We've been asked for a small indoor research quadrotor by a university control lab, and I think we can sell about two a year, each built to order for one lab. They test their own flight control on it, so everything between their program and the rotors has to be open to measure and change: no closed controllers. Cost matters in a middling way. Students will crash it, and they should be able to change an arm with hand tools.

It must go flat through an 850 mm doorway, stand on a shelf with 350 mm of headroom, and weigh under 700 g without battery. We need 10 N of lift for 5 seconds at a time. Mostly it flies on a cable from their bench supply, 11.1 V and 220 W at most, with a data cable beside it. For free flights of about three minutes they have three-cell packs, 1300 mAh, 72 x 35 x 22 mm, 110 g, with sleeved bullet sockets of 4 and 3.5 mm. It should take a 20 N knock on a motor, and a hand holding it down on top with 100 N. It should lift off without the floor upsetting the control much.

They supply the inertial sensor: 65 x 90 x 25 mm over its flanges, 75 g, two M3 holes 79 mm apart, to be bolted down flat and square to the machine. The processor is their Rabbit RCM3400 module, with four PWM outputs. The machine must also measure its height and its distance to two walls, and send telemetry by radio. The pilot has a Futaba-type transmitter. Power to the rotors must be cut within 0.2 s when he hits the stop switch or the program hangs, and within 1.5 s when the radio link is lost.

---

**1. Weight and lift come first**

The first mass estimate is 540 g without battery. A count piece by piece, with cables, comes nearer 620 g, so I size for that: 6.1 N, or 7.2 N with the 110 g pack. The required 10 N is 2.5 N a rotor, which is 1.6 times the weight, or 1.4 times with the pack.

**2. Four 300 mm rotors on a plus-shaped frame**

The rotor axes stand 230 mm out, so the span is 2 x (230 + 150) = 760 mm. Neighbouring axes are 325 mm apart, which leaves 25 mm between discs. Rotors of 200 mm would make a handier machine, but ideal hover power goes with 1/diameter, so they would need 1.5 times as much.

An X layout flies as well. With the arms on the sensor's own axes, though, one pair of rotors answers one tilt axis, which keeps the lab's equations simple. Pitch is fixed and opposite rotors share a hand, so all control is by speed.

**3. Brushed motors with one gear stage**

Brushless motors are lighter for their power, but they need a commutating controller between program and rotor. A brushed motor needs one transistor, which a PWM output switches through a gate driver.

- Full lift takes about 0.10 N m at 2,800 rpm a rotor (an estimate). Direct drive at 4.3 mN m/A would draw 0.10/0.0043 = 23 A a motor, so a gear is needed.
- A 10-tooth pinion and a 56-tooth wheel of module 0.8 give 5.6:1 on 26.4 mm centres. At 5 A and 90% efficiency the rotor gets 0.0043 x 5 x 5.6 x 0.9 = 0.108 N m.
- Voltage is tight. Back EMF at 15,700 motor rpm is 7.1 V and 4.6 A through 0.67 ohm takes 3.1 V. That leaves 0.9 V of the 11.1 V for tether, fuse and switches.
- Heat is tight too. At 3 A lasting, the rotor gets 0.065 N m. Hover needs about 0.060 N m, and 0.072 N m with the pack.

The pinion is brass and the wheel acetal, a pair that runs dry. The motor slides 0.5 mm in its cup to set the backlash.

The wheel turns on two 3 x 7 x 3 ball bearings on a fixed steel spindle. One spacer stands between the inner rings and one between the outer rings. Both are 4.5 ±0.02 mm long, so that the locknut clamps inner rings and not balls.

**4. Arms that come off after a crash**

A frame cut from one sheet is simple, but one broken arm scraps it. I use a nylon hub and four carbon tubes, 5.5 x 4 mm. Each tube is clamped in the hub, in a riser 62 mm out, and in its motor mount. Glued hexagonal ferrules keep the rotor axis upright without measuring.

A 20 N knock at the rotor axis bends the tube at the riser's mouth with 20 x 168 = 3,360 N mm. On a section modulus of 11.8 mm³ that is 285 MPa, and pultruded carbon bears several times as much.

The thin tube has a price. The arm's first bending mode is estimated at 30 to 34 Hz, and hover at about 2,200 rpm is 37 Hz. An 8 x 6 mm tube would be four times as stiff, for about 12 g more in tubes plus larger clamps. I keep the light arm and balance each rotor to 1 g mm, which is 0.09 N at top speed. Before release the sensor's signal has to be measured with the rotors at 31 to 47 Hz, guards and new motors on. If it is noisy, the tube is the first thing to change.

**5. A tall tower instead of short skids**

The rotors stand about 250 mm above the floor. By the usual (R/4z)² rule the floor then adds 2% of lift; at half that height it would add 10%. The tower also gives room for boards, rangers and pack.

Four 4 x 3 mm carbon legs lean out 10 degrees from the risers and are tied by a ring of rods, a diagonal and two struts. Hinged over its full 226 mm, a leg buckles near 200 N (at 120 GPa), against 25 N from the hand. The feet are 8 mm foam, with a stop at half height.

Two cradles under the rods hold the pack with rubber bands, its underside 92 mm above the floor.

**6. Sensor on top, electronics below**

The sensor lies flat on a 2 mm laminate plate with countersunk screws, and comes off after two nuts and its plug. Carbon sheet would be stiffer, but the receiver's aerial is stuck to this plate by its inner end.

A round 72 mm power board hangs under the hub, close to all four motor leads. The processor sits on a second board, the lowest, with the programming ports facing down. The three rangers share a bracket on the ring. The two that look sideways are tipped down 15 degrees to keep the rotors out of their beams.

The third looks down, and measures with light. An ultrasonic beam of 27 degrees a side would take in the supply tether from 150 mm down, because that hangs 77 mm beside it. The laser's beam is 2 degrees wide in all, so 2 m down it reaches about 35 mm to a side. It reads from 100 mm and stands 113 mm above the floor. The price is accuracy: its maker allows an error of 60 mm. It is set to 9,600 baud before it is fitted, so that the ranger controller can follow it.

**7. One supply inlet and a stop that works when the program hangs**

A blocked motor would draw 11.1/0.67 = 16.6 A, so each driver chops at 5.2 A. A slower limit, which averages over 22 s, starts at 3.3 A and allows full throttle for 11 to 22 s.

Tether and battery lead fit the same single inlet, so they can't be joined. The battery lead ends in shrouded male bullets of two sizes, so the pack fits one way only. A latch blocks the drivers and opens the motor rail; only the pilot's arming gesture sets it again.

**8. How the pieces are made at two machines a year**

No mould pays at this number.

- **Hub, risers, mounts, ferrules, shoes, cradles, ranger bracket, rotors:** PA12 sintered from powder, which allows clamps, nut traps and twisted blades without tooling. The loaded clamps are stout, and close bores are cut afterwards.
- **Pinion and wheel:** turned or milled, then hobbed.
- **Spindles and spacers:** turned.
- **Plate and strips:** phenolic laminate, routed flat.
- **Feet:** cut from foam rubber sheet.
- **Boards:** FR4, with four copper layers for the power board.
- **Bought:** tubes cut to length, motors, bearings, modules, plugs, fasteners.

**9. Order of assembly**

1. Glue the ferrules on the arms, with a flat of each on one surface plate.
2. Peg the risers to the hub, slide in the arms and clamp them in the hub.
3. Hang the power board and strips, fit the sensor plate, then tighten the risers' clamps.
4. Fit the interface board and receiver, and plug the leads. Check the processor's pin assignment before it goes in.
5. Glue in the legs, and bind the tower's rods in a jig. Add cradles, rangers, shoes and feet.
6. Build each drive on the bench and clamp it to its arm. Plug the motors, tape their leads under the arms and fit the fuse.
7. Bolt down the sensor, plug the tethers, and test directions and stops with the rotors off.
8. Fit the balanced rotors last, by hand of rotation.

To change an arm, unplug its motor, cut the two tapes that hold the leads and loosen three clamp screws. The spare arm comes with its ferrules glued on.

**10. Check against the brief**

- **Doorway 850 mm, headroom 350 mm:** met with bare rotors, 760 and 289 mm.
- **Under 700 g:** to be weighed with guards and heavier motors on; the estimate without them is about 620 g with cables.
- **10 N for 5 s, within 220 W:** to be tested. Torque has 8% in hand. The motors draw 4 x 4.6 = 18.4 A, or 204 W, and at that current each metre of the 2 x 1.5 mm² tether drops about 0.42 V, so 2 m use up nearly all of the 0.9 V. The lab has to say how long its tether is; a longer one needs thicker cores, or the new motor less resistance.
- **Three minutes on the pack:** missed with these motors. The pack fits its cradles with 0.5 mm a side. Hover then takes about 110 W, so the charge lasts 1.3 Ah/10 A = 8 min, or 8 x (730/810)^1.5 = 6.8 min at 810 g, the full 700 g plus pack, but each motor carries about 3.3 A, over the 3 A it bears for long. The motor must become one with the same torque per ampere and no more resistance that bears 3.3 x 810/730 = 3.7 A, the current at 810 g, with the slower limit set to suit; it may need a larger cup. The hover torque is an estimate, so that current has to be measured before the motor is chosen.
- **20 N knock:** the arm's tube holds in bending; its twist under a sideways knock low on the motor, and the sintered mount, ferrules, riser and hub, are to be tested. Standing on the floor, the machine tips at about 4 N on one rotor's axis.
- **100 N from above:** the leg tubes don't buckle; their joints, the plate and the risers are to be tested.
- **Little floor effect:** about 2% by the rule; to be tested.
- **Sensor flat and square:** it bolts down flat, but square isn't shown. The play in its bolt holes allows a turn of about 0.3 degrees, to be set square when the nuts are tightened, and the plate's tilt on its four sintered risers has to be measured against the rotor axes.
- **Open drive path:** no closed controller is in it, but nothing on board senses the rotors' speed. Whether the lab must measure that in flight has to be asked; it would take a sensor at each gear wheel.
- **Their processor:** to be checked; the board's pin assignment for the module is still assumed.
- **Height and two walls:** to be tested. The supply tether hangs clear of the downward beam while it hangs straight; a swinging one can still cross it, which has to be tried in flight.
- **Radio telemetry, data cable and a receiver for their transmitter:** provided; to be tested.
- **Stop times:** designed for 0.1 s, and 1 s on a lost link; to be tested.
- **Arm changed with hand tools:** met.
- **Middling cost:** not costed; parts, sintering and hours have to be priced before release.

Gears and rotors run uncovered, within reach of a hand that holds the machine down. Safe handling is therefore missed, and people must keep clear until the red lamp is out. Each drive needs a guard that keeps fingers out of its rotor and gears, also when someone holds the machine down or it tips. Its mesh, its hold on the arm or mount, and its fit in the 25 mm between neighbouring discs have to be worked out. The guards have 45 mm a side at the doorway and, together with heavier motors, 80 g; lift has to be tested with them on.

The model that follows still has bare rotors and the 3 A motors; both must change before it is released.

design.py (build123d, millimetres) builds the pieces and their assembly, and ends with product, the parts list, where each made piece names the folder of its shop programs. Its other words: bodies: what moves as one, the first standing still; joins: how the copies of a body hold; joints: a tree, each at 0 in the pose drawn; couples: gears, screws, belts and cables; cables: drawn only; order: each copy with the way it comes from, and how far; show: about six seconds of the product at work; yearly: how many are made in a year; spec: the ratings, loads, sizes and flows of such a product; drives: what moves each axis; balances: it walks, flies, swims or balances; tolerances: datums, sizes and fits that matter, by piece. Part 1 of 3:

FILE: design.py
"""Laboratory quadrotor: four geared brushed drives on a tube cross, an inertial sensor on top, boards in a braced tower."""

from functools import cache
from math import acos, atan2, cos, degrees, pi, radians, sin, sqrt, tan

from build123d import *


# ---- Airframe. Heights of arm parts count from the arm's axis ----
ARM_Z = 234
ROTOR_R = 230
ARMS = {"front": 0, "left": 90, "rear": 180, "right": 270}
ARM_D, ARM_WALL, ARM_L = 5.5, 0.75, 179  # pultruded carbon tube
ARM_START = 9.6
SOCKET_D, SOCKET_BORE, SOCKET_DEPTH = 8.4, 5.7, 15
FERRULE_FLATS, FERRULE_BORE, FERRULE_PLAY = 7.2, 5.6, 0.2  # two hexagons on each arm clock its motor mount to its riser
FERRULE_LEAD_IN = 0.3
SLEEVE_D = 11  # the clamp round a ferrule, stout for sintered nylon
SLIT, EAR_D, EAR_W, EAR_BACK, SOCKET_EAR, SLEEVE_EAR = 1.6, 7, 8, 4, 4.7, 6.5
NUT_TRAP, NUT_TRAP_DEPTH = 4.1, 1.6  # holds a clamp's M2 nut
LEAD_D, LEAD_TAPES, LEAD_TAPE_W, LEAD_TAPE_T = 1.8, (84, 156), 6, 0.2  # the motor leads lie tight under the arm
LEAD_DROP = [(183, -11), (187.6, -18)]  # radius and height of the leads' slope down to the motor
LEAD_SLEEVE_L, LEAD_SLEEVE_T = 5, 0.4
LEAD_Y = LEAD_D / 2
LEAD_Z = -sqrt((ARM_D / 2 + LEAD_D / 2) ** 2 - LEAD_Y ** 2)
LEAD_IN = 0.4
M2_CLEAR, M3_CLEAR = 2.2, 3.2
M2_WASHER_T, M3_WASHER_T = 0.3, 0.5
TAPPING_PILOT, TAPPING_DEPTH, TAPPING_CLEAR = 1.7, 9, 2.6  # ST2.2 thread-forming screws
SUNK_HEAD_D, SUNK_HEAD_RIM, SINK_D = 3.8, 0.3, 4.6  # ISO 7050 ST2.2, and the countersink that takes it under the face
HUB_D, HUB_DEPTH, HUB_RIB, HUB_POST_R = 13, 8, 2.5, 17
HUB_POSTS = [angle + 45 for angle in ARMS.values()]  # between the arms, where a driver passes the tower's rods
PEG_D, PEG_L, PEG_Z, PEG_PLAY, LUG_T = 3, 4, -7.5, 0.2, 2.5  # clocks a riser to the hub
POST_D = 6

# ---- Risers and tower ----
RISER_R, RISER_FROM, RISER_TO, RISER_T, RISER_BORE = 45, 41, 62, 4.5, 5.8
RISER_ASIDE = 3  # the post stands so far beside the arm, where a driver passes the diagonal
PLATE_SCREW_R = 26
PRONG_R, PRONG_W = 48.5, 3.5  # the prong under the plate's end leaves room for a spanner at the sensor stud's head
LEG_R, LEG_SPLAY, LEG_TOP, LEG_SOCKET_D = 56, 10, 6, 7
LEG_VENT = 2
LEG_EYE, LEG_EAR, LEG_EAR_D, LEG_EAR_W, LEG_SLIT = 52, 4.5, 5.5, 6, 1  # the eye that clamps a leg, so far down it
LEG_STAY, LEG_STAY_Z = 2, -29
ROD_D, ROD_WALL, ROD_PLAY = 4, 0.5, 0.3  # pultruded carbon tube
LEG_L, BRACE_L, DIAGONAL_L, STRUT_L = 226, 122, 164, 94
BRACE_Z, ROD_STEP = 134, 4.2
STRUT_X = 24
BINDING_D, BINDING_L = 5.6, 9
TETHER_D, TETHER_KNOT_Y, PARKING_Y, TIE_T = 4.5, 8, -17, 0.8
PACK, PACK_PLAY = (72, 35, 22), 0.5  # three lithium cells of 1300 mAh, 110 g, slung under the struts for free flight
CRADLE_L, CRADLE_W, CRADLE_T, CRADLE_LIP, CRADLE_HOOK, TROUGH_W, TROUGH_L = 44, 4.5, 1.6, 5, 2, 6, 7
CRADLE_DEPTH = 4  # the rails above the pack, which carry the bands' pull to the rods
BAND_W, BAND_T = 3, 1  # two rubber bands of 80 round, stretched to 175 over the pack, hold it up with 17 times its weight
FOOT_W, FOOT_CORNER, SOLE_T = 17, 1, 8
SHOE_T, SHOE_BOSS_D, SHOE_BOSS_H = 1.5, 8, 4  # takes the leg's end and spreads its load over the foam
FOOT_H = SOLE_T + SHOE_T
FOOT_GRIP = LEG_TOP + LEG_L - (ARM_Z - FOOT_H) / cos(radians(LEG_SPLAY))

# ---- Motor: 280-size can ----
MOTOR_D, MOTOR_L, MOTOR_WALL, MOTOR_FRONT = 24.2, 30.5, 0.7, 2
MOTOR_BOSS_D, MOTOR_BOSS_H, MOTOR_HOLES = 6.2, 1.4, 16
MOTOR_SHAFT, MOTOR_Z = 2, 3.5
CAP_L, TAG_Y, TAG_Z, TAG_R = 2, 3, -29.5, 15
MAGNET_BORE, STACK_D, STACK_FROM, STACK_TO, COMMUTATOR_D = 16, 15.2, -19, -7, 4.6

# ---- Gearing and rotor bearings ----
MODULE, PRESSURE_ANGLE, SHIFT = 0.8, 20, 0.35
PINION_TEETH, WHEEL_TEETH = 10, 56
PINION_THIN, WHEEL_THIN = 0.03, 0.09  # together the backlash
RATIO = WHEEL_TEETH / PINION_TEETH
CENTRES = MODULE * (PINION_TEETH + WHEEL_TEETH) / 2
PINION_Z, PINION_L, PINION_BORE = 10, 6, 2
KNURL_D, KNURL_L = 2.06, 5  # the motor is ordered with this straight knurl, drawn over its tips, which bite 0.03 deep into the reamed pinion
CUP_D, CUP_BORE, CUP_LOW, CUP_TOP, CUP_WINDOW, CUP_TAB = 30.5, 24.6, -7, 5, 20, 7
PINION_WAY = 10.8  # the motor goes in and comes out with its pinion on
MESH_TRAVEL = 0.5  # the motor slides so far in its cup, to set the backlash
NOSE_D, NOSE_LOW, SPINDLE_HOLE = 8, -4, 3.2
GUSSETS = [(0, 5), (-16, 12), (-36, 20), (-48, 6)]  # x and width of the webs from nose to cup to sleeve, which sintered nylon needs
ARM_END = ARM_START + ARM_L - ROTOR_R
BEARING_BORE, BEARING_D, BEARING_W, BEARING_INNER, BEARING_SHIELD = 3, 7, 3, 4.3, 5.7  # 683
SPACER_D, SPACER_BORE, SPACER_L = 4.3, 3.1, 4.5
OUTER_SPACER_D, OUTER_SPACER_BORE = 6.9, 4.7  # stops the upper bearing's outer ring and centres the inner spacer
SPACER_TOLERANCE = 0.02  # either way on the length of both spacers, so that the locknut clamps the inner rings and not the balls
BEARING_Z = [CUP_TOP + SPACER_L, CUP_TOP + 2 * SPACER_L + BEARING_W]
ROTOR_POCKET, PILOT_H, PILOT_PLAY = 10, 1, 0.04  # the bored pocket centres the rotor on its wheel's pilot
PILOT_D, POCKET_DEPTH = ROTOR_POCKET - PILOT_PLAY, PILOT_H + 0.2
PILOT_TOP = BEARING_Z[1] + BEARING_W
SEAT_Z = PILOT_TOP - PILOT_H
WHEEL_Z, WHEEL_W, WEB_T, RIM_R = 10.5, 4, 1.5, 18.5
WHEEL_HUB_D, WHEEL_LIP, WHEEL_LIP_D, WHEEL_SEAT = 11, 1, 5.8, 6.97  # the lip below and the rotor above shut the pressed bearings in
SADDLE_W, SPOKE_W, WINDOW_R, POCKET_CORNER, WINDOW_CORNER = 6.5, 3, 8.5, 2.1, 1.6
ROTOR_HOLES = 25
SPINDLE_D, SPINDLE_L, SPINDLE_THREAD, HEAD_D, HEAD_H, SLOT_W, SLOT_DEPTH = 2.99, 29.5, 6.5, 4.5, 2, 1, 0.9

# ---- Rotor ----
STRAP_W, STRAP_T, STRAP_END, ROTOR_EYE = 17.4, 3, 24, 5.2
BLADE = [  # radius, leading edge y and z, trailing edge y and z, camber, thickness; z from the strap's top
    (STRAP_END, STRAP_W / 2, 0, -STRAP_W / 2, 0, 0, STRAP_T),
    (30, 8.7, 0, -9, -0.3, 0.2, 3),
    (36, 8.7, -0.2, -11.2, -3, 0.9, 2.9),
    (42, 8.7, -0.6, -15.5, -7.8, 1.9, 2.4),
    (48, 8.7, -0.9, -18.8, -10.8, 2.6, 1.9),
    (54, 8.7, -1, -19, -11, 2.7, 1.7),
    (60, 8.7, -1.1, -18.5, -10.7, 2.6, 1.6),
    (144, 8.2, -2, -10.5, -6.5, 1.5, 1),
    (147, 7.6, -2, -10.1, -6.3, 1.4, 1),
    (149, 6.2, -2, -9.5, -6.1, 1.2, 1),
    (150, 4.5, -2, -8.5, -5.8, 0.9, 1)]
ROTOR_ANGLE = {"front": 113, "left": 137, "rear": 89, "right": 161}

SHEET_T, PLATE_T, CORNER_R = 1.5, 2, 1.6
PLATE_Z = ARM_Z + 28
PLATE_TAB, PLATE_BODY, PLATE_WING = (108, 28), (94, 49), (49, 83)
PLATE_EYE, UPPER_EYE, LOWER_EYE = 42, 20, 28  # lighten the plate and the strips
UPPER_STRIP, UPPER_STRIP_TOP = (32, 98), 195
LOWER_STRIP, STRIP_GAP = (100, 40), 4
LOWER_STRIP_TOP = UPPER_STRIP_TOP - STRIP_GAP

# ---- Inertial sensor ----
SENSOR_W, SENSOR_L, SENSOR_H, SENSOR_CORNER, SENSOR_WALL = 65, 90, 25, 8, 1.5
FLANGE_T, FLANGE_END, SENSOR_HOLES, LID_SCREWS, SENSOR_PLUG_Z = 2.5, 22, 79, 50, 14
SENSOR_CORE = (42, 40, 15)
SENSOR_Z = PLATE_Z + PLATE_T  # bolted flat on the plate, so that it has no mode of its own near the rotors' 31 to 47 Hz
SENSOR_LEAD_D, CLIP_AT, CLIP_W, CLIP_T = 2.6, (40, -19), 8, 0.8  # a clip under the plate takes the lead's pull off its plug

# ---- Boards ----
BOARD_T, TAPE_W, TAPE_T = 1.6, 18, 1
PLUG_GRIP = 0.04
POWER_D, POWER_TOP = 72, 216
POWER_Z = POWER_TOP - BOARD_T
MOTOR_SOCKETS = {"front": (23, 14, 180), "left": (-23, 14, 0), "rear": (-23, -14, 0), "right": (23, -14, 180)}  # each turned so that pin 1, its plus, is the outer one
MOTOR_PITCH, MOTOR_PIN_HOLE, MOTOR_PLUG_H = 3.96, 1.7, 16.5  # JST VH
SUPPLY_ANGLE, SUPPLY_R = -58, 22.5
SUPPLY_PITCH, SUPPLY_PIN_HOLE, SUPPLY_W, SUPPLY_H, SUPPLY_MOUTH, SUPPLY_PLUG_END = 5, 1.9, 10.2, 5.2, 13, 25  # XT30
FUSE_ANGLE, FUSE_R = -115, 29.5
FUSE_HOLDER, FUSE_PINS, FUSE_PIN_HOLE, FUSE, FUSE_BLADE, FUSE_BLADES = (16, 6.7, 7.4), (9.92, 3.4), 1.78, (10.9, 3.8, 8.8), (2.8, 0.8, 7), 8.1  # Keystone 3568, mini blade fuse
POWER_HARNESS, HARNESS = (-30.5, 0), ["+5V", "ENABLE", "LIMIT", "PWM1", "PWM2", "PWM3", "PWM4", "GND", "+6V", "SENSE"]
HARNESS_WAYS = len(HARNESS)
INTERFACE, INTERFACE_TOP = (92, 44), 173
INTERFACE_Z = INTERFACE_TOP - BOARD_T
INTERFACE_HOLES = [(-41, -17), (41, -17), (41, 17), (-22, 17)]
BOARD_GAP = LOWER_STRIP_TOP - SHEET_T - INTERFACE_TOP
BOARD_SPACER_D = 4.5
DRIVER_NOTCH = 3.6  # lets a driver reach the lower strip's screws
SIGNAL_PITCH, SIGNAL_H, SIGNAL_OUT = 1.25, 4.2, 5.2  # JST GH
SIGNAL_X, SIGNAL_Y = (size / 2 - 3.3 for size in INTERFACE)
SIGNAL_SOCKETS = {"receiver": (-22, -SIGNAL_Y, 270), "modem": (-8, SIGNAL_Y, 90), "ranger y": (15, SIGNAL_Y, 90), "sensor": (29, SIGNAL_Y, 90),
                  "ranger x": (SIGNAL_X, 9.7, 0), "ranger z": (SIGNAL_X, -7, 0)}
SIGNAL_WAYS, SENSOR_WAYS, SERIAL_WAYS = 4, 5, 6  # the 5 V leads, the sensor's 6 V lead and the RS-232 cable have three sizes of plug
INTERFACE_HARNESS = (-35, SIGNAL_Y, 90)
# Both programming ports are on the board's underside, in reach with everything fitted
STAMP_PORT_X, PROCESSOR_PORT_AT, PROCESSOR_PORT, HEADER_PITCH = 27, (22, -8), (12.7, 5.1, 5.6), 1.27
PROCESSOR, PROCESSOR_AT, PROCESSOR_ROWS = (35, 29.5), (-6.5, -0.7), 22  # Rabbit RCM3400
STAMP_AT = (23, -0.5)  # BASIC Stamp 2SX, DIP-24
JACK, JACK_Y, JACK_PEG_X, JACK_PEGS, JACK_PEG_HOLE = (18, 13.2, 12), 8.6, 7.9, 10.16, 3.25  # RJ12
RECEIVER, RECEIVER_AT = (44, 20, 14), (-15, -11)
AERIAL, AERIAL_R, AERIAL_ANGLE = (48, 7, 1), 48, 45  # half-wave dipole for 2.4 GHz, under the plate's far corner and clear of the carbon
MODEM, MODEM_AT = (25, 34, 8), (0, 22)
RANGER, RANGER_CAN, RANGER_PITCH = (43, 20), (16, 12), 26  # sender and receiver side by side
HEIGHT_RANGER = (42, 15, 16)  # a laser, whose narrow beam the tethers hang clear of; its serial output comes in on the echo wire, and the trigger wire is left off
# From the far brace's middle. The x and y rangers look out over it, tipped down so that rotors, motors and rods lie outside their beams of 27 degrees a side
RANGER_AT, RANGER_DIP, RANGER_DOWN_IN = (18, -7, 13), 15, 1
BRACKET_T, BRACKET_WALL, COLLAR_D, COLLAR_L, STAY_Y, STAY_T = 1.6, 2.4, 7.5, 30, 5, 3
BATTERY_ENDS = [((-63, -4, 137), (0, -1, 0.15)), ((2, -41, 133), (-0.9, -0.3, 0.3))]  # plus and return: mouth and heading
SHROUD_D, SHROUD_L, SHROUD_DEPTH = 8, 11, 8
BATTERY_PINS = (4, 3.5)  # male bullets, so that the live pack has the sleeved sockets; of two sizes, so that it fits one way only

UP = (Align.CENTER, Align.CENTER, Align.MIN)
DOWN = (Align.CENTER, Align.CENTER, Align.MAX)
FLIP = Rot(180, 0, 0)


def level(z):
    return Plane.XY.offset(z)


def polar(r, angle):
    return r * cos(radians(angle)), r * sin(radians(angle))


def turned(*outline):
    """Half section (radius, z) of a round piece."""
    with BuildSketch(Plane.XZ) as section:
        with BuildLine():
            Polyline(*outline, close=True)
        make_face()
    return section.sketch


def tube(d, bore, length):
    with BuildPart() as part:
        with BuildSketch():
            Circle(d / 2)
            Circle(bore / 2, mode=Mode.SUBTRACT)
        extrude(amount=length)
    return part.part


# ---- Airframe ----

def socket_body(mouth, length, d, ear):
    """Sleeve and clamp ears of an arm socket that runs from its mouth toward +x."""
    with BuildPart() as part:
        with BuildSketch(Plane.YZ.offset(mouth)):
            Circle(d / 2)
        extrude(amount=length)
        with BuildSketch(Plane.XZ):
            with Locations((mouth + EAR_BACK, ear)):
                Circle(EAR_D / 2)
                Rectangle(EAR_D, ear - 1, align=(Align.CENTER, Align.MAX))
        extrude(amount=EAR_W / 2, both=True)
    return part.part


def socket_room(mouth, bore, ear, nut_side):
    """Bore, lead-in, slit, screw hole and nut trap of that socket. bore: its section, grown by so much a side."""
    with BuildPart() as part:
        extrude(Plane.YZ.offset(mouth) * bore(0), amount=SOCKET_DEPTH, dir=(1, 0, 0))
        loft([Plane.YZ.offset(mouth) * bore(LEAD_IN), Plane.YZ.offset(mouth + LEAD_IN) * bore(0)])
        with Locations((mouth, 0, 0)):
            Box(SOCKET_DEPTH - 3, SLIT, ear + EAR_D, align=(Align.MIN, Align.CENTER, Align.MIN))
        with Locations((mouth + EAR_BACK, 0, ear)):
            Cylinder(M2_CLEAR / 2, EAR_W, rotation=(90, 0, 0))
        with BuildSketch(Plane.XZ.offset(-nut_side * (EAR_W / 2 - NUT_TRAP_DEPTH))), Locations((mouth + EAR_BACK, ear)):
            RegularPolygon(NUT_TRAP / 2, 6, major_radius=False)
        extrude(amount=SLEEVE_D, dir=(0, nut_side, 0))
    return part.part


def tube_bore(more):
    with BuildSketch() as bore:
        Circle(SOCKET_BORE / 2 + more)
    return bore.sketch


def ferrule_bore(more):
    with BuildSketch() as bore:
        RegularPolygon((FERRULE_FLATS + FERRULE_PLAY) / 2 + more, 6, major_radius=False, rotation=90)
    return bore.sketch


HUB_MOUTH, MOUNT_MOUTH = ARM_START + SOCKET_DEPTH, ARM_END - SOCKET_DEPTH
MOUNT_CLAMP, RISER_CLAMP = Rot(90, 0, 0), Rot(0, 0, 180) * Rot(-90, 0, 0)  # both lay their ears toward -y


def make_hub():
    post = ARM_Z - POWER_TOP
    body, room = socket_body(-HUB_MOUTH, HUB_MOUTH, SOCKET_D, SOCKET_EAR), socket_room(-HUB_MOUTH, tube_bore, SOCKET_EAR, -1)
    with BuildPart() as keel:  # takes a riser's peg
        Box(HUB_MOUTH, HUB_RIB, HUB_DEPTH, align=(Align.MIN, Align.CENTER, Align.MAX))
        with Locations(Plane.YZ.offset(HUB_MOUTH) * Pos(0, PEG_Z)):
            Cylinder(POST_D / 2, PEG_L + 2, align=DOWN)
            Cylinder((PEG_D + PEG_PLAY) / 2, PEG_L + 0.5, align=DOWN, mode=Mode.SUBTRACT)
    with BuildPart() as hub:
        with BuildSketch(level(-HUB_DEPTH)):
            Circle(HUB_D / 2)
        extrude(amount=HUB_DEPTH + SOCKET_D / 2 + 0.5)
        with PolarLocations(0, 4):
            add([body, keel.part])
        with PolarLocations(0, 4, HUB_POSTS[0]):
            Box(HUB_POST_R, HUB_RIB, HUB_DEPTH, align=(Align.MIN, Align.CENTER, Align.MAX))
        with PolarLocations(HUB_POST_R, 4, HUB_POSTS[0]):
            Cylinder(POST_D / 2, post, align=DOWN)
        with PolarLocations(0, 4):
            add(room, mode=Mode.SUBTRACT)
        with Locations((0, 0, -post)), PolarLocations(HUB_POST_R, 4, HUB_POSTS[0]):
            Cylinder(TAPPING_PILOT / 2, TAPPING_DEPTH, align=UP, mode=Mode.SUBTRACT)
    return hub.part


def make_arm():
    return tube(ARM_D, ARM_D - 2 * ARM_WALL, ARM_L)


def make_ferrule():
    """Drilled to size, and slid to its place on the arm dry; thin epoxy is then wicked in at its chamfers. Its flats clock the clamp that grips it."""
    with BuildPart() as ferrule:
        with BuildSketch():
            RegularPolygon(FERRULE_FLATS / 2, 6, major_radius=False, rotation=90)
            Circle(FERRULE_BORE / 2, mode=Mode.SUBTRACT)
        extrude(amount=SOCKET_DEPTH)
        chamfer(ferrule.edges().filter_by(GeomType.CIRCLE), FERRULE_LEAD_IN)
    return ferrule.part


def make_lead_tape():
    """Wound round the arm and its two motor leads."""
    with BuildPart() as tape:
        with BuildSketch(Plane.YZ):
            Circle(ARM_D / 2 + LEAD_TAPE_T)
            with Locations((0, LEAD_Z)):
                SlotOverall(2 * (LEAD_D + LEAD_TAPE_T), LEAD_D + 2 * LEAD_TAPE_T)
                Rectangle(2 * (LEAD_D + LEAD_TAPE_T), -LEAD_Z, align=(Align.CENTER, Align.MIN))
                SlotOverall(2 * LEAD_D, LEAD_D, mode=Mode.SUBTRACT)
                Rectangle(2 * LEAD_D, -LEAD_Z, align=(Align.CENTER, Align.MIN), mode=Mode.SUBTRACT)
            Circle(ARM_D / 2, mode=Mode.SUBTRACT)
        extrude(amount=LEAD_TAPE_W / 2, both=True)
    return tape.part


def make_lead_sleeve():
    """Shrunk on a motor's two leads, which run along z."""
    with BuildPart() as sleeve:
        with BuildSketch():
            SlotCenterToCenter(2 * TAG_Y, LEAD_D + 2 * LEAD_SLEEVE_T)
            SlotCenterToCenter(2 * TAG_Y, LEAD_D, mode=Mode.SUBTRACT)
        extrude(amount=LEAD_SLEEVE_L / 2, both=True)
    return sleeve.part


def make_motor_mount():
    """Origin: where the arm's axis meets the rotor's."""
    body = MOUNT_CLAMP * socket_body(MOUNT_MOUTH, -MOUNT_MOUTH - CENTRES - CUP_BORE / 2, SLEEVE_D, SLEEVE_EAR)
    room, heel = MOUNT_CLAMP * socket_room(MOUNT_MOUTH, ferrule_bore, SLEEVE_EAR, -1), GUSSETS[-1][0]
    with BuildPart() as mount:
        with BuildSketch(level(CUP_LOW)):
            with Locations((-CENTRES, 0)):
                SlotCenterToCenter(MESH_TRAVEL, CUP_D)
            Circle(NOSE_D / 2)
            Polygon(*[(x, w / 2) for x, w in GUSSETS], *[(x, -w / 2) for x, w in GUSSETS[::-1]], align=None)
        extrude(amount=CUP_TOP - CUP_LOW)
        with BuildSketch(Plane.XZ):  # the webs taper toward the sleeve and the nose
            Polygon((heel, NOSE_LOW), (heel, CUP_LOW), (ARM_END - 1, CUP_LOW), align=None)
            Polygon((-NOSE_D / 2 - 1, NOSE_LOW), (CUP_D / 2 - CENTRES + 1, CUP_LOW), (NOSE_D, CUP_LOW), (NOSE_D, NOSE_LOW), align=None)
        extrude(amount=CUP_D, both=True, mode=Mode.SUBTRACT)
        add(body)
        with BuildSketch(level(MOTOR_Z)), Locations((-CENTRES, 0)):
            SlotCenterToCenter(MESH_TRAVEL, CUP_BORE)
        extrude(amount=CUP_LOW - MOTOR_Z, mode=Mode.SUBTRACT)
        with BuildSketch(level(CUP_LOW - LEAD_IN)), Locations((-CENTRES, 0)):
            SlotCenterToCenter(MESH_TRAVEL, CUP_BORE + 4 * LEAD_IN)
        extrude(amount=3 * LEAD_IN, taper=45, mode=Mode.SUBTRACT)
        with BuildSketch(level(MOTOR_Z)), Locations((-CENTRES, 0)):  # the window cools the motor's face; two tabs take its screws, clear of the wheel
            Circle(CUP_WINDOW / 2)
            Rectangle(CUP_TAB, CUP_D, mode=Mode.SUBTRACT)
            Rectangle(CUP_TAB, PINION_WAY)
            with GridLocations(0, MOTOR_HOLES, 1, 2):
                SlotCenterToCenter(MESH_TRAVEL, M2_CLEAR)
        extrude(amount=CUP_TOP, mode=Mode.SUBTRACT)
        add(room, mode=Mode.SUBTRACT)
        with Locations((0, 0, CUP_TOP)):  # a washer spreads the spindle's clamping force
            CounterBoreHole(SPINDLE_HOLE / 2, NOSE_D / 2 + 0.2, M3_WASHER_T)
    return mount.part


LEG_AXIS = Pos(LEG_R, 0, 0) * Rot(0, 180 - LEG_SPLAY, 0)  # z runs down the leg, x points inboard
LEG_CLAMP = LEG_AXIS * Pos(LEG_EAR, 0, LEG_EYE) * Rot(90, 0, 0)  # z points to the screw's head


def leg_sleeve():
    """A socket for the leg, along z, with a slit eye at its mouth and a vent for powder and glue at its floor."""
    r, end = (ROD_D + ROD_PLAY) / 2, LEG_EYE + LEG_EAR_D / 2 + LEAD_IN
    with BuildPart() as sleeve:
        Cylinder(LEG_SOCKET_D / 2, end, align=UP)
        with BuildSketch(Plane.XZ), Locations((LEG_EAR, LEG_EYE)):
            Circle(LEG_EAR_D / 2)
            Rectangle(LEG_EAR, LEG_EAR_D, align=(Align.MAX, Align.CENTER))
        extrude(amount=LEG_EAR_W / 2, both=True)
        with Locations((0, 0, LEG_TOP)):
            Cylinder(r, end, align=UP, mode=Mode.SUBTRACT)
        with Locations((0, 0, end)):
            Cone(r, r + LEAD_IN, LEAD_IN, align=DOWN, mode=Mode.SUBTRACT)
        with Locations(Plane.YZ * Pos(0, LEG_TOP + LEG_VENT)):
            Cylinder(LEG_VENT / 2, LEG_SOCKET_D, align=DOWN, mode=Mode.SUBTRACT)
        with Locations((0, 0, end)):
            Box(LEG_EAR + LEG_EAR_D, LEG_SLIT, 2 * LEG_EAR_D, align=(Align.MIN, Align.CENTER, Align.MAX), mode=Mode.SUBTRACT)
        with Locations((LEG_EAR, 0, LEG_EYE)):
            Cylinder(M2_CLEAR / 2, 2 * LEG_EAR_W, rotation=(90, 0, 0), mode=Mode.SUBTRACT)
    return sleeve.part


def make_riser():
    """Origin: the hub's centre. Butts on the hub, clamps the arm, and carries the sensor plate above, a strip below and a leg."""
    top, foot = PLATE_Z - ARM_Z, UPPER_STRIP_TOP - ARM_Z
    body, room = RISER_CLAMP * socket_body(-RISER_TO, RISER_TO - RISER_FROM, SLEEVE_D, SLEEVE_EAR), RISER_CLAMP * socket_room(-RISER_TO, ferrule_bore, SLEEVE_EAR, 1)
    sleeve, ear = LEG_AXIS * leg_sleeve(), (LEG_AXIS * Pos(LEG_EAR, 0, LEG_EYE - LEG_EAR_D / 2)).position
    with BuildPart() as riser:
        with BuildSketch(Plane.YZ.offset(HUB_MOUTH)):
            Circle(SOCKET_D / 2)
        extrude(amount=RISER_FROM - HUB_MOUTH)
        add(body)
        with BuildSketch(Plane.YZ.offset(HUB_MOUTH)):
            with Locations((0, PEG_Z / 2)):
                SlotCenterToCenter(-PEG_Z, RISER_T, rotation=90)
        extrude(amount=LUG_T)
        with Locations(Plane.YZ.offset(HUB_MOUTH) * Pos(0, PEG_Z)):
            Cylinder(PEG_D / 2, PEG_L, align=DOWN)
        chamfer(riser.faces().sort_by(Axis.X)[0].edges(), LEAD_IN)
        with BuildSketch(Plane.XZ):
            with BuildLine():
                Polyline((RISER_FROM + 1, 0), (LEG_R - 2, 0), (PRONG_R + PRONG_W, top), (PRONG_R, top), (PRONG_R, 7), (RISER_FROM + 2, 7),
                         (PLATE_SCREW_R + 1, top - 3), (PLATE_SCREW_R - 1, top - 6.5), close=True)
            make_face()
        extrude(amount=RISER_T / 2, both=True)
        with BuildSketch(Plane.XZ):
            with BuildLine():
                Polyline((RISER_R, 0), (LEG_R, 0), (LEG_R + 3, -19), (RISER_R, -19), close=True)
            make_face()
        extrude(amount=RISER_T / 2, dir=(0, 1, 0))
        with Locations((PLATE_SCREW_R, 0, top)):
            Cylinder(POST_D / 2, TAPPING_DEPTH + 2, align=DOWN)
        with Locations((RISER_R, RISER_ASIDE, 0)):
            Cylinder(POST_D / 2, -foot, align=DOWN)
        with BuildSketch(Plane.XZ.offset(-LEG_SLIT / 2)):  # stays the leg's eye from the post
            SlotArc(Edge.make_line((RISER_R + 1, LEG_STAY_Z), (ear.X, ear.Z)), LEG_STAY)
        extrude(amount=LEG_STAY, dir=(0, 1, 0))
        add(sleeve)
        with Locations(LEG_AXIS * Pos(0, 0, LEG_TOP)):
            Cylinder((ROD_D + ROD_PLAY) / 2, LEG_EYE, align=UP, mode=Mode.SUBTRACT)
        Cylinder(RISER_BORE / 2, 4 * RISER_TO, rotation=(0, 90, 0), mode=Mode.SUBTRACT)
        add(room, mode=Mode.SUBTRACT)
        with Locations(Plane.YZ.offset(RISER_TO - SOCKET_DEPTH)):
            Cone(RISER_BORE / 2, RISER_BORE / 2 + LEAD_IN, LEAD_IN, align=DOWN, mode=Mode.SUBTRACT)
        with Locations((PLATE_SCREW_R, 0, top)):
            Cylinder(TAPPING_PILOT / 2, TAPPING_DEPTH, align=DOWN, mode=Mode.SUBTRACT)
        with Locations((RISER_R, RISER_ASIDE, foot)):
            Cylinder(TAPPING_PILOT / 2, TAPPING_DEPTH, align=UP, mode=Mode.SUBTRACT)
    return riser.part


# ---- Tower ----

def leg_radius(z):
    return LEG_R + (ARM_Z - z) * tan(radians(LEG_SPLAY))


def brace_radius(z):
    return leg_radius(z) / sqrt(2) + ROD_STEP


def rod(length):
    return tube(ROD_D, ROD_D - 2 * ROD_WALL, length)


def make_leg():
    return rod(LEG_L)


def make_brace():
    return rod(BRACE_L)


def make_diagonal():
    return rod(DIAGONAL_L)


def make_strut():
    return rod(STRUT_L)


def lying(middle, heading, length):
    """Place of a level rod."""
    return Pos(*middle) * Rot(0, 0, heading) * Rot(0, 90, 0) * Pos(0, 0, -length / 2)


def brace_place(side):
    """The ring lies against the outside of the legs; its sides pass over and under each other."""
    z = BRACE_Z - ROD_STEP * (side % 2)
    return Rot(0, 0, 225 + 90 * side) * lying((brace_radius(z), 0, z), 90, BRACE_L)


DIAGONAL_Z, STRUT_Z = BRACE_Z - 2 * ROD_STEP, BRACE_Z - 3 * ROD_STEP
DIAGONAL_SKEW = -ROD_STEP / leg_radius(DIAGONAL_Z)
STRUT_ENDS = Vector(-STRUT_X, -STRUT_X * DIAGONAL_SKEW, STRUT_Z), Vector(ROD_STEP + 0.3, -leg_radius(STRUT_Z), STRUT_Z)
STRUT_RUN = STRUT_ENDS[1] - STRUT_ENDS[0]
LEGS = [Rot(0, 0, angle) * Pos(0, 0, ARM_Z) * LEG_AXIS * Pos(0, 0, LEG_TOP) for angle in ARMS.values()]
BRACES = [brace_place(side) for side in range(4)]
DIAGONAL = lying((0, 0, DIAGONAL_Z), degrees(DIAGONAL_SKEW), DIAGONAL_L)
STRUT_HEADING = degrees(atan2(STRUT_RUN.Y, STRUT_RUN.X))
STRUTS = [Rot(0, 0, turn) * lying(STRUT_ENDS[0] + STRUT_RUN / 2, STRUT_HEADING, STRUT_L) for turn in (0, 180)]
PACK_TOP = STRUT_Z - BINDING_D / 2 - 0.2 - CRADLE_DEPTH
CRADLE_RAIL = Pos(STRUT_ENDS[0].X - STRUT_ENDS[0].Y * STRUT_RUN.X / STRUT_RUN.Y, 0, -CRADLE_LIP) * Rot(0, 0, STRUT_HEADING)
KNOT_Z = BRACE_Z - 1.5 * ROD_STEP
DIAGONAL_KNOT, STRUT_KNOT, MIDDLE_KNOT = Vector(-leg_radius(KNOT_Z), 0, KNOT_Z), Vector(0, -leg_radius(KNOT_Z), KNOT_Z), STRUT_ENDS[0]


def binding(centre, rods, first_length):
    """Thread wound round the rods that cross at centre, which is its origin."""
    seats = []
    for place in rods:
        place = Pos(-centre) * place
        seats.append(place * Pos(0, 0, place.inverse().position.Z))
    with BuildPart() as knot:
        for k, seat in enumerate(seats):
            with Locations(seat):
                Cylinder(BINDING_D / 2, BINDING_L if k else first_length)
        with Locations(*seats):
            Cylinder(ROD_D / 2, 4 * BINDING_L, mode=Mode.SUBTRACT)
    return knot.part


def make_diagonal_binding():
    return binding(DIAGONAL_KNOT, [LEGS[2], BRACES[0], BRACES[3], DIAGONAL], 2 * BINDING_L)


def make_strut_binding():
    return binding(STRUT_KNOT, [LEGS[3], BRACES[0], BRACES[1], STRUTS[0]], 2 * BINDING_L)


def make_middle_binding():
    return binding(MIDDLE_KNOT, [DIAGONAL, STRUTS[0]], BINDING_L)


def make_tether_binding():
    """A tie that opens. It holds the supply tether to a brace, which runs along y, and so relieves its plug."""
    with BuildPart() as knot:
        Cylinder(ROD_D / 2 + TIE_T, BINDING_L, rotation=(90, 0, 0))
        with Locations((ROD_D / 2 + TETHER_D / 2 + 0.1, 0, 0)):
            Cylinder(TETHER_D / 2 + TIE_T, BINDING_D)
            Cylinder(TETHER_D / 2, BINDING_L, mode=Mode.SUBTRACT)
        Cylinder(ROD_D / 2, BINDING_L, rotation=(90, 0, 0), mode=Mode.SUBTRACT)
    return knot.part


def make_battery_plug_binding():
    """A tie that opens. It parks the battery lead's plug on a brace, which runs along y."""
    with BuildPart() as knot:
        with BuildSketch(Plane.XZ):
            for more, mode in ((TIE_T, Mode.ADD), (0, Mode.SUBTRACT)):
                Circle(ROD_D / 2 + more, mode=mode)
                with Locations((0, (ROD_D + SUPPLY_H) / 2)):
                    Rectangle(SUPPLY_W + 2 * more, SUPPLY_H + 2 * more, mode=mode)
            Rectangle(ROD_D / 2, ROD_D, align=(Align.CENTER, Align.MIN), mode=Mode.SUBTRACT)
        extrude(amount=BINDING_L / 2, both=True)
    return knot.part


def make_pack_cradle():
    """Origin: the middle of the pack's top. Two make a flat seat, each glued under a strut and the diagonal. Its lips stop the pack's sides and one end, and hook a band."""
    length, width = (size + 2 * PACK_PLAY for size in PACK[:2])
    with BuildPart() as cradle:
        with Locations(CRADLE_RAIL):
            Box(CRADLE_L, CRADLE_W, CRADLE_LIP + CRADLE_DEPTH, align=UP)
            Box(CRADLE_L + 2 * CRADLE_HOOK, CRADLE_W, CRADLE_T, align=UP)
        with Locations((-length / 2 - CRADLE_T, MIDDLE_KNOT.Y, -CRADLE_LIP)):
            Box(length / 2 + CRADLE_T - STRUT_X, TROUGH_W, CRADLE_LIP + CRADLE_DEPTH, align=(Align.MIN, Align.CENTER, Align.MIN))
        Box(length, width, PACK[2], align=DOWN, mode=Mode.SUBTRACT)
        for way, z in ((STRUT_HEADING, STRUT_Z), (180 + degrees(DIAGONAL_SKEW), DIAGONAL_Z)):  # a trough for each rod, beyond their binding
            with Locations(Pos(MIDDLE_KNOT.X, MIDDLE_KNOT.Y, z - PACK_TOP) * Rot(0, 0, way) * Pos((BINDING_L + TROUGH_L) / 2 + 1, 0, 0)):
                with Locations((0, 0, PACK_TOP - z)):
                    Box(TROUGH_L, TROUGH_W, z - PACK_TOP - ROD_D / 4, align=UP)
                Cylinder((ROD_D + ROD_PLAY) / 2, 2 * TROUGH_L, rotation=(0, 90, 0), mode=Mode.SUBTRACT)
    return cradle.part


def make_pack_band():
    """Lies taut round a cradle's side lips, above their hooks. Both its strands are pulled down round the pack."""
    with BuildPart() as band:
        with BuildSketch():
            RectangleRounded(CRADLE_L + 2 * BAND_T, CRADLE_W + 2 * BAND_T, BAND_T)
            Rectangle(CRADLE_L, CRADLE_W, mode=Mode.SUBTRACT)
        extrude(amount=BAND_W)
    return band.part


def make_foot():
    with BuildPart() as foot:
        with BuildSketch():
            RectangleRounded(FOOT_W, FOOT_W, FOOT_CORNER, rotation=45)
            Circle(SHOE_BOSS_D / 2, mode=Mode.SUBTRACT)
        extrude(amount=SOLE_T)
    return foot.part


def make_foot_shoe():
    """Origin: on the foam. The leg comes in at the middle of its top, leaning toward -x; the boss is a bump stop at half the foam's height."""
    with BuildPart() as shoe:
        with BuildSketch():
            RectangleRounded(FOOT_W, FOOT_W, FOOT_CORNER, rotation=45)
        extrude(amount=SHOE_T)
        Cylinder(SHOE_BOSS_D / 2, SHOE_BOSS_H, align=DOWN)
        chamfer(shoe.edges().group_by(Axis.Z)[0], LEAD_IN)
        with Locations(Pos(0, 0, SHOE_T) * Rot(0, -LEG_SPLAY, 0)):
            Cylinder((ROD_D + ROD_PLAY) / 2, 2 * FOOT_GRIP, mode=Mode.SUBTRACT)
            Cone(ROD_D / 2 - LEAD_IN, ROD_D / 2 + 3 * LEAD_IN, 4 * LEAD_IN, mode=Mode.SUBTRACT)
    return shoe.part


# ---- Motor; origin on its front face ----

def make_motor_can():
    r, rear = MOTOR_D / 2, CAP_L - MOTOR_L
    with BuildPart() as can:
        revolve(turned((MOTOR_SHAFT / 2 + 0.02, MOTOR_BOSS_H), (MOTOR_BOSS_D / 2, MOTOR_BOSS_H), (MOTOR_BOSS_D / 2, 0), (r, 0), (r, rear), (r - MOTOR_WALL, rear),
                       (r - MOTOR_WALL, -MOTOR_FRONT), (MOTOR_SHAFT / 2 + 0.02, -MOTOR_FRONT)))
        fillet(can.edges().filter_by(GeomType.CIRCLE).group_by(SortBy.RADIUS)[-1].sort_by(Axis.Z)[-1], 0.8)
        with BuildSketch():
            with GridLocations(0, MOTOR_HOLES, 1, 2):
                Circle(1)
            with GridLocations(15, 0, 2, 1):
                SlotOverall(5, 2, rotation=90)
        extrude(amount=-MOTOR_FRONT, mode=Mode.SUBTRACT)
    return can.part


def make_motor_magnet():
    with BuildPart() as magnet:
        with BuildSketch(level(STACK_FROM - 2)):
            Circle(MOTOR_D / 2 - MOTOR_WALL)
            Circle(MAGNET_BORE / 2, mode=Mode.SUBTRACT)
            Polygon((0, 0), polar(40, -65), polar(40, 65), align=None, mode=Mode.INTERSECT)
        extrude(amount=STACK_TO - STACK_FROM + 4)
    return magnet.part


def make_motor_cap():
    """End cap with the rear bush, two brushes and their tags."""
    r, inner, rear = MOTOR_D / 2, MOTOR_D / 2 - MOTOR_WALL, -MOTOR_L
    with BuildPart() as cap:
        revolve(turned((MOTOR_SHAFT / 2 + 0.02, rear - 1.5), (3.5, rear - 1.5), (3.5, rear), (r, rear), (r, rear + CAP_L), (inner, rear + CAP_L), (inner, rear + 5.5),
                       (inner - 1.2, rear + 5.5), (inner - 1.2, rear + CAP_L), (MOTOR_SHAFT / 2 + 0.02, rear + CAP_L)))
        with BuildSketch(level(rear + CAP_L + 1)):
            Rectangle(2, 2 * inner - 1)
            Circle(COMMUTATOR_D / 2 + 0.03, mode=Mode.SUBTRACT)
        extrude(amount=2)
        with Locations(*[(-TAG_R - 1, y, TAG_Z) for y in (-TAG_Y, TAG_Y)]):
            Box(5, 2, 0.5, align=(Align.MIN, Align.CENTER, Align.CENTER))
    return cap.part


def make_motor_armature():
    """Knurled shaft, three-slot lamination stack and commutator."""
    with BuildPart() as armature:
        s, rear, tip = MOTOR_SHAFT / 2, CAP_L - MOTOR_L + 0.1, PINION_Z + PINION_L - MOTOR_Z
        knurl = tip - PINION_L
        revolve(turned((0, tip), (s - 0.3, tip), (s, tip - 0.3), (s, knurl + KNURL_L), (KNURL_D / 2, knurl + KNURL_L), (KNURL_D / 2, knurl), (s, knurl), (s, -MOTOR_FRONT - 0.1),
                       (2, -MOTOR_FRONT - 0.1), (2, STACK_FROM - 4), (COMMUTATOR_D / 2, STACK_FROM - 4),
                       (COMMUTATOR_D / 2, rear), (s, rear), (s, -MOTOR_L - 1.5), (0, -MOTOR_L - 1.5)))
        with BuildSketch(level(STACK_FROM)):
            Circle(STACK_D / 2)
            Circle(STACK_D / 2 - 1, mode=Mode.SUBTRACT)
            with PolarLocations(STACK_D / 2, 3, 60):
                Rectangle(4, 2, mode=Mode.SUBTRACT)
            with PolarLocations(STACK_D / 4, 3):
                Rectangle(STACK_D / 2 - 1, 2)
        extrude(amount=STACK_TO - STACK_FROM)
    return armature.part


def make_motor_coil():
    with BuildPart() as coil:
        with BuildSketch(Plane.YZ.offset(2.1)):
            with Locations((0, (STACK_FROM + STACK_TO) / 2)):
                RectangleRounded(6.4, STACK_TO - STACK_FROM + 4.4, 2.2)
                Rectangle(2, STACK_TO - STACK_FROM, mode=Mode.SUBTRACT)
        extrude(amount=3.6)
    return coil.part


def make_front_marker():
    """Pink tape that marks the front motor."""
    with BuildPart() as tape:
        with BuildSketch(level(CAP_L - MOTOR_L)):
            Circle(MOTOR_D / 2 + 0.3)
            Circle(MOTOR_D / 2, mode=Mode.SUBTRACT)
            Polygon((0, 0), polar(60, 125), polar(60, 215), polar(60, 310), align=None, mode=Mode.INTERSECT)
        extrude(amount=CUP_LOW - MOTOR_Z - CAP_L + MOTOR_L)
        with BuildSketch(level(CAP_L - MOTOR_L + 2)):
            Polygon((0, 0), polar(60, 175), polar(60, 258), align=None)
        extrude(amount=20, mode=Mode.SUBTRACT)
    return tape.part


# ---- Gearing ----

def tip_radius(teeth, shift):
    return MODULE * (teeth / 2 + 1 + shift)


def gear_outline(teeth, shift, thin):
    """Involute teeth; one of them points along +x."""
    alpha, pitch = radians(PRESSURE_ANGLE), MODULE * teeth / 2
    base, tip, root = pitch * cos(alpha), tip_radius(teeth, shift), pitch - MODULE * (1.25 - shift)
    start = max(base, root)

    def half(r):
        a = acos(min(base / r, 1))
        return degrees((MODULE * (pi / 2 + 2 * shift * tan(alpha)) - thin) / (2 * pitch) + tan(alpha) - alpha - tan(a) + a)

    flank, step = [start + (tip - start) * t for t in (0, 0.2, 0.45, 0.7, 1)], 360 / teeth
    with BuildSketch() as outline:
        with BuildLine():
            for k in range(teeth):
                a = k * step
                Spline(*[polar(r, a - half(r)) for r in flank])
                ThreePointArc(polar(tip, a - half(tip)), polar(tip, a), polar(tip, a + half(tip)))
                Spline(*[polar(r, a + half(r)) for r in flank[::-1]])
                ThreePointArc(polar(start, a + half(start)), polar(root, a + step / 2), polar(start, a + step - half(start)))
        make_face()
    return outline.sketch


def make_pinion():
    with BuildPart() as pinion:
        extrude(gear_outline(PINION_TEETH, SHIFT, PINION_THIN), amount=PINION_L)
        Cylinder(PINION_BORE / 2, PINION_L, align=UP, mode=Mode.SUBTRACT)
        Cone(PINION_BORE / 2 + 0.3, PINION_BORE / 2, 0.3, align=UP, mode=Mode.SUBTRACT)
    return pinion.part


def wheel_saddle():
    """Hub and the bar across it that the rotor is screwed to."""
    with BuildSketch() as saddle:
        Circle(WHEEL_HUB_D / 2)
        SlotOverall(ROTOR_HOLES + SADDLE_W, SADDLE_W)
        fillet([v for v in saddle.vertices() if 1 < abs(v.X) < WHEEL_HUB_D / 2 - 0.1], 3.5)
    return saddle.sketch


def wheel_pockets():
    saddle = wheel_saddle()
    with BuildSketch() as pockets:
        Circle(RIM_R)
        add(saddle, mode=Mode.SUBTRACT)
        Rectangle(3 * RIM_R, SADDLE_W, mode=Mode.SUBTRACT)
        fillet([v for v in pockets.vertices() if abs(v.X) > RIM_R - 1], POCKET_CORNER)
    return pockets.sketch


def wheel_windows():
    """Six windows between the spokes."""
    with BuildSketch() as windows:
        Circle(RIM_R - 0.5)
        Circle(WINDOW_R, mode=Mode.SUBTRACT)
        Rectangle(3 * RIM_R, SADDLE_W + 1, mode=Mode.SUBTRACT)
        for angle in (64, 116):
            Rectangle(3 * RIM_R, SPOKE_W, rotation=angle, mode=Mode.SUBTRACT)
        fillet(windows.vertices(), WINDOW_CORNER)
    return windows.sketch


def make_gear_wheel():
    """Origin: on the underside of its teeth."""
    seat, top, floor = SEAT_Z - WHEEL_Z, PILOT_TOP - WHEEL_Z, BEARING_Z[0] - WHEEL_Z
    teeth, pockets, windows, saddle = gear_outline(WHEEL_TEETH, -SHIFT, WHEEL_THIN), wheel_pockets(), wheel_windows(), wheel_saddle()
    with BuildPart() as wheel:
        Cylinder(RIM_R + 1, WHEEL_W, align=UP)
        extrude(level(WEB_T) * pockets, amount=WHEEL_W, dir=(0, 0, 1), mode=Mode.SUBTRACT)
        extrude(windows, amount=WHEEL_W, dir=(0, 0, 1), mode=Mode.SUBTRACT)
        extrude(level(WHEEL_W) * saddle, amount=seat - WHEEL_W, dir=(0, 0, 1))
        Cylinder(PILOT_D / 2, top, align=UP)
        Cylinder(WHEEL_HUB_D / 2, WHEEL_LIP - floor, align=DOWN)
        with Locations((0, 0, top)):
            CounterBoreHole(WHEEL_LIP_D / 2, WHEEL_SEAT / 2, top - floor)
            Cone(WHEEL_SEAT / 2, WHEEL_SEAT / 2 + 0.3, 0.3, align=DOWN, mode=Mode.SUBTRACT)
            with GridLocations(ROTOR_HOLES, 0, 2, 1):
                Hole(1.5)  # M3
        with BuildSketch():
            add(teeth)
            Circle(RIM_R + 1, mode=Mode.SUBTRACT)
        extrude(amount=WHEEL_W)
    return wheel.part


def make_spindle():
    """Origin: under its head."""
    r = SPINDLE_D / 2
    with BuildPart() as spindle:
        revolve(turned((0, HEAD_H), (HEAD_D / 2 - 0.3, HEAD_H), (HEAD_D / 2, HEAD_H - 0.3), (HEAD_D / 2, 0), (r, 0), (r, LEAD_IN - SPINDLE_L), (r - LEAD_IN, -SPINDLE_L), (0, -SPINDLE_L)))
        with Locations((0, 0, HEAD_H)):
            Box(2 * HEAD_D, SLOT_W, SLOT_DEPTH, align=DOWN, mode=Mode.SUBTRACT)
    return spindle.part


def make_bearing_spacer():
    return tube(SPACER_D, SPACER_BORE, SPACER_L)


def make_outer_spacer():
    """As long as the inner spacer; its ends bear on the outer rings only."""
    with BuildPart() as spacer:
        add(tube(OUTER_SPACER_D, OUTER_SPACER_BORE, SPACER_L))
        chamfer(spacer.edges().filter_by(GeomType.CIRCLE).group_by(SortBy.RADIUS)[0], (BEARING_SHIELD - OUTER_SPACER_BORE) / 2)
    return spacer.part


def make_bearing_inner():
    return tube(BEARING_INNER, BEARING_BORE, BEARING_W)


def make_bearing_outer():
    r, shield, race = BEARING_D / 2, BEARING_SHIELD / 2, BEARING_INNER / 2 + 0.03
    with BuildPart() as ring:
        revolve(turned((shield, 0), (r, 0), (r, BEARING_W), (shield, BEARING_W), (shield, BEARING_W - 0.3), (race, BEARING_W - 0.3), (race, 0.3), (shield, 0.3)))
    return ring.part


# ---- Rotors ----

def blade_section(x, lead_y, lead_z, trail_y, trail_z, camber, thick):
    """A cambered plate with round edges, thinner toward its trailing edge where it is cambered."""
    thin = thick - (thick - 0.9) * min(camber, 1)
    lead, trail = Vector(x, lead_y - thick / 2, lead_z - thick / 2), Vector(x, trail_y + thin / 2, trail_z - thin / 2)
    chord = (trail - lead).normalized()
    normal = Vector(0, chord.Z, -chord.Y)
    line = [(lead + (trail - lead) * s + normal * camber * 4 * s * (1 - s), (thick + (thin - thick) * s * s) / 2) for s in (0, 0.25, 0.5, 0.75, 1)]
    upper, lower = [p + normal * t for p, t in line], [p - normal * t for p, t in line]
    with BuildLine() as outline:
        Spline(*upper)
        ThreePointArc(upper[-1], trail + chord * thin / 2, lower[-1])
        Spline(*lower[::-1])
        ThreePointArc(lower[0], lead - chord * thick / 2, upper[0])
    return Face(outline.wire())

@cache
def make_anticlockwise_rotor():
    """Origin: on the underside of its strap."""
    sections = [Pos(0, 0, STRAP_T) * blade_section(*row) for row in BLADE]
    with BuildPart() as blade:
        loft(sections[:7])
        loft(sections[6:8])
        loft(sections[7:])
    with BuildPart() as rotor:
        with BuildSketch(Plane.YZ):
            with Locations((0, STRAP_T / 2)):
                SlotOverall(STRAP_W, STRAP_T)
        extrude(amount=STRAP_END, both=True)
        with PolarLocations(0, 2):
            add(blade.part)
        Hole(ROTOR_EYE / 2)
        Cylinder(ROTOR_POCKET / 2, POCKET_DEPTH, align=UP, mode=Mode.SUBTRACT)
        Cone(ROTOR_POCKET / 2 + 0.3, ROTOR_POCKET / 2, 0.3, align=UP, mode=Mode.SUBTRACT)
        with GridLocations(ROTOR_HOLES, 0, 2, 1):
            Hole(M3_CLEAR / 2)
    return rotor.part


def make_clockwise_rotor():
    anticlockwise = make_anticlockwise_rotor()
    with BuildPart() as rotor:
        add(anticlockwise)
        mirror(about=Plane.XZ, mode=Mode.REPLACE)
    return rotor.part


# ---- Plates and spacers ----

PLATE_HOLES = [(*polar(PLATE_SCREW_R, angle), TAPPING_CLEAR) for angle in ARMS.values()]
STUD_HOLES = [(side * SENSOR_HOLES / 2, 0, M3_CLEAR) for side in (1, -1)]
UPPER_STRIP_HOLES = [(-side * RISER_ASIDE, side * RISER_R, TAPPING_CLEAR) for side in (1, -1)]
LOWER_STRIP_HOLES = [(side * RISER_R, side * RISER_ASIDE, TAPPING_CLEAR) for side in (1, -1)] + [(x, y, TAPPING_CLEAR) for x, y in INTERFACE_HOLES]


def flat(rectangles, holes, thickness=SHEET_T, eye=0):
    with BuildPart() as plate:
        with BuildSketch() as outline:
            for size in rectangles:
                Rectangle(*size)
            fillet(outline.vertices(), CORNER_R)
            if eye:
                Circle(eye / 2, mode=Mode.SUBTRACT)
        extrude(amount=thickness)
        for x, y, d in holes:
            with Locations((x, y, thickness)):
                Hole(d / 2)
    return plate.part


def make_sensor_plate():
    """Its screws are countersunk, so that the sensor lies flat on it."""
    blank = flat([PLATE_TAB, PLATE_BODY, PLATE_WING], STUD_HOLES, PLATE_T, PLATE_EYE)
    with BuildPart() as plate:
        add(blank)
        with Locations(*[(x, y, PLATE_T) for x, y, _ in PLATE_HOLES]):
            CounterSinkHole(TAPPING_CLEAR / 2, SINK_D / 2, counter_sink_angle=90)
    return plate.part


def make_upper_strip():
    return flat([UPPER_STRIP], UPPER_STRIP_HOLES, eye=UPPER_EYE)


def make_lower_strip():
    return flat([LOWER_STRIP], LOWER_STRIP_HOLES, eye=LOWER_EYE)


def make_strip_spacer():
    return tube(POST_D, TAPPING_CLEAR, STRIP_GAP)


def make_board_spacer():
    return tube(BOARD_SPACER_D, TAPPING_PILOT, BOARD_GAP)


def make_lead_clip():
    """Origin: on its adhesive face. The lead runs along y, and is pushed in through the gap."""
    with BuildPart() as clip:
        with BuildSketch(Plane.XZ):
            Rectangle(CLIP_W, CLIP_T, align=(Align.CENTER, Align.MIN))
            with Locations((0, CLIP_T + SENSOR_LEAD_D / 2)):
                Circle(SENSOR_LEAD_D / 2 + CLIP_T - 0.1)
                Circle(SENSOR_LEAD_D / 2, mode=Mode.SUBTRACT)
                Rectangle(SENSOR_LEAD_D - 1, SENSOR_LEAD_D, align=(Align.CENTER, Align.MIN), mode=Mode.SUBTRACT)
        extrude(amount=CLIP_W / 2, both=True)
    return clip.part


BRACKET = Pos(*polar(brace_radius(BRACE_Z), 45), BRACE_Z)
BRACKET_FLOOR = -(ROD_D + ROD_PLAY) / 2 - BRACKET_T
RANGER_SEATS = [Pos(*RANGER_AT) * Rot(0, 90 + RANGER_DIP, 0) * Rot(0, 0, 90), Pos(RANGER_AT[1], RANGER_AT[0], RANGER_AT[2]) * Rot(-90 - RANGER_DIP, 0, 0) * Rot(0, 0, 180),
                Rot(0, 0, 45) * Pos(-RANGER_DOWN_IN, 0, BRACKET_FLOOR - TAPE_T) * FLIP]


def make_ranger_bracket():
    """Origin: the far brace's middle. A floor and two walls, each for one ranger; it is pushed on the brace from outside, and a forked stay on the strut clocks it."""
    slot, strut = ROD_D + ROD_PLAY, BRACKET.inverse() * STRUTS[1]
    ends = strut.position, (strut * Pos(0, 0, STRUT_L)).position
    fork = ends[0] + (ends[1] - ends[0]) * ((STAY_Y - ends[0].Y) / (ends[1].Y - ends[0].Y))
    rise = (RANGER_AT[2] - BRACKET_FLOOR) / cos(radians(RANGER_DIP))
    out, back, near, far = RANGER_AT[0] - TAPE_T - rise * sin(radians(RANGER_DIP)), RANGER_DOWN_IN + TAPE_W / 2, RANGER_AT[1] - TAPE_W / 2, RANGER_AT[1] + TAPE_W / 2
    with BuildPart() as bracket:
        with BuildSketch(level(BRACKET_FLOOR)):
            Polygon((out, near), (out, far), (far, out), (near, out), (near, -4), (-4, near), align=None)
        extrude(amount=BRACKET_T)
        for seat in RANGER_SEATS[:2]:
            with Locations(seat * Pos(0, TAPE_W / 2, -TAPE_T)):
                Box(TAPE_W, TAPE_W / 2 + rise, BRACKET_WALL, align=(Align.CENTER, Align.MAX, Align.MAX))
        split(bisect_by=level(BRACKET_FLOOR))
        with BuildSketch(Plane.XZ.offset(-STAY_Y)):
            Polygon((near + 4, BRACKET_FLOOR + BRACKET_T), (near - 2, BRACKET_FLOOR + BRACKET_T), (fork.X - 3, fork.Z + 4.5), (fork.X - 3, fork.Z - 4.5), (fork.X + 4, fork.Z - 4.5),
                    (near + 1, BRACKET_FLOOR), (near + 4, BRACKET_FLOOR), align=None)
        extrude(amount=STAY_T / 2, both=True)
        with Locations(lying((0, 0, 0), -45, 0)):
            Cylinder(COLLAR_D / 2, COLLAR_L)
            Cylinder(slot / 2, 2 * COLLAR_L, mode=Mode.SUBTRACT)
        with Locations(Rot(0, 0, 45)):
            Box(back, 2 * COLLAR_L, slot, align=(Align.MAX, Align.CENTER, Align.CENTER), mode=Mode.SUBTRACT)
        with Locations(Plane(fork, x_dir=(0, 0, 1), z_dir=ends[1] - ends[0])):
            Cylinder(slot / 2, 4 * STAY_T, mode=Mode.SUBTRACT)
            Box(slot, 2 * slot, 4 * STAY_T, align=(Align.CENTER, Align.MAX, Align.CENTER), mode=Mode.SUBTRACT)
    return bracket.part


# ---- Boards and bought electronics ----

def make_power_board():
    with BuildPart() as board:
        with BuildSketch():
            Circle(POWER_D / 2)
            with PolarLocations(HUB_POST_R, 4, HUB_POSTS[0]):
                Circle(TAPPING_CLEAR / 2, mode=Mode.SUBTRACT)
            with Locations(*[(x, y) for x, y, _ in MOTOR_SOCKETS.values()]), GridLocations(MOTOR_PITCH, 0, 2, 1):
                Circle(MOTOR_PIN_HOLE / 2, mode=Mode.SUBTRACT)
            with PolarLocations(SUPPLY_R, 1, SUPPLY_ANGLE), GridLocations(0, SUPPLY_PITCH, 1, 2):
                Circle(SUPPLY_PIN_HOLE / 2, mode=Mode.SUBTRACT)
            with PolarLocations(FUSE_R, 1, FUSE_ANGLE), GridLocations(*FUSE_PINS[::-1], 2, 2):
                Circle(FUSE_PIN_HOLE / 2, mode=Mode.SUBTRACT)
        extrude(amount=BOARD_T)
    return board.part


def make_interface_board():
    with BuildPart() as board:
        with BuildSketch():
            Rectangle(*INTERFACE)
            with Locations(*INTERFACE_HOLES):
                Circle(TAPPING_CLEAR / 2, mode=Mode.SUBTRACT)
            with Locations((JACK_PEG_X - INTERFACE[0] / 2, JACK_Y)), GridLocations(0, JACK_PEGS, 1, 2):
                Circle(JACK_PEG_HOLE / 2, mode=Mode.SUBTRACT)
            with Locations(*[(side * (RISER_R + DRIVER_NOTCH / 2), side * RISER_ASIDE) for side in (1, -1)]):
                SlotCenterToCenter(DRIVER_NOTCH, DRIVER_NOTCH, mode=Mode.SUBTRACT)
        extrude(amount=BOARD_T)
    return board.part


def make_sensor_base():
    with BuildPart() as base:
        with BuildSketch() as outline:
            w, end, root = SENSOR_W / 2, FLANGE_END / 2, SENSOR_W / 2 - SENSOR_CORNER
            Polygon((w, -root), (SENSOR_L / 2, -end), (SENSOR_L / 2, end), (w, root), (-w, root), (-SENSOR_L / 2, end), (-SENSOR_L / 2, -end), (-w, -root), align=None)
            fillet([v for v in outline.vertices() if abs(v.X) > w + 1], 4)
            RectangleRounded(SENSOR_W, SENSOR_W, SENSOR_CORNER)
            with GridLocations(SENSOR_HOLES, 0, 2, 1):
                Circle(M3_CLEAR / 2, mode=Mode.SUBTRACT)
        extrude(amount=FLANGE_T)
    return base.part


def make_sensor_cover():
    with BuildPart() as cover:
        with BuildSketch(level(FLANGE_T)):
            RectangleRounded(SENSOR_W, SENSOR_W, SENSOR_CORNER)
        extrude(amount=SENSOR_H - FLANGE_T)
        fillet(cover.edges().group_by(Axis.Z)[-1], 2)
        with BuildSketch(level(FLANGE_T)):
            RectangleRounded(SENSOR_W - 2 * SENSOR_WALL, SENSOR_W - 2 * SENSOR_WALL, SENSOR_CORNER - SENSOR_WALL)
            with GridLocations(LID_SCREWS, LID_SCREWS, 2, 2):
                Circle(3.5, mode=Mode.SUBTRACT)
        extrude(amount=SENSOR_H - FLANGE_T - SENSOR_WALL, mode=Mode.SUBTRACT)
        with Locations((0, 0, SENSOR_H)), GridLocations(LID_SCREWS, LID_SCREWS, 2, 2):
            CounterSinkHole(1.25, 2.5, SENSOR_H - FLANGE_T, 90)
        with Locations(Plane.XZ.offset(SENSOR_W / 2) * Pos(0, SENSOR_PLUG_Z)):
            Cylinder(3.2, 2 * SENSOR_WALL, mode=Mode.SUBTRACT)
    return cover.part


def make_sensor_screw():
    with BuildPart() as screw:
        revolve(turned((0, 0), (2.5, 0), (1.25, -1.25), (1.25, FLANGE_T - SENSOR_H), (0, FLANGE_T - SENSOR_H)))
        for angle in (0, 90):
            Box(2.4, 0.5, 0.8, rotation=(0, 0, angle), align=DOWN, mode=Mode.SUBTRACT)
    return screw.part
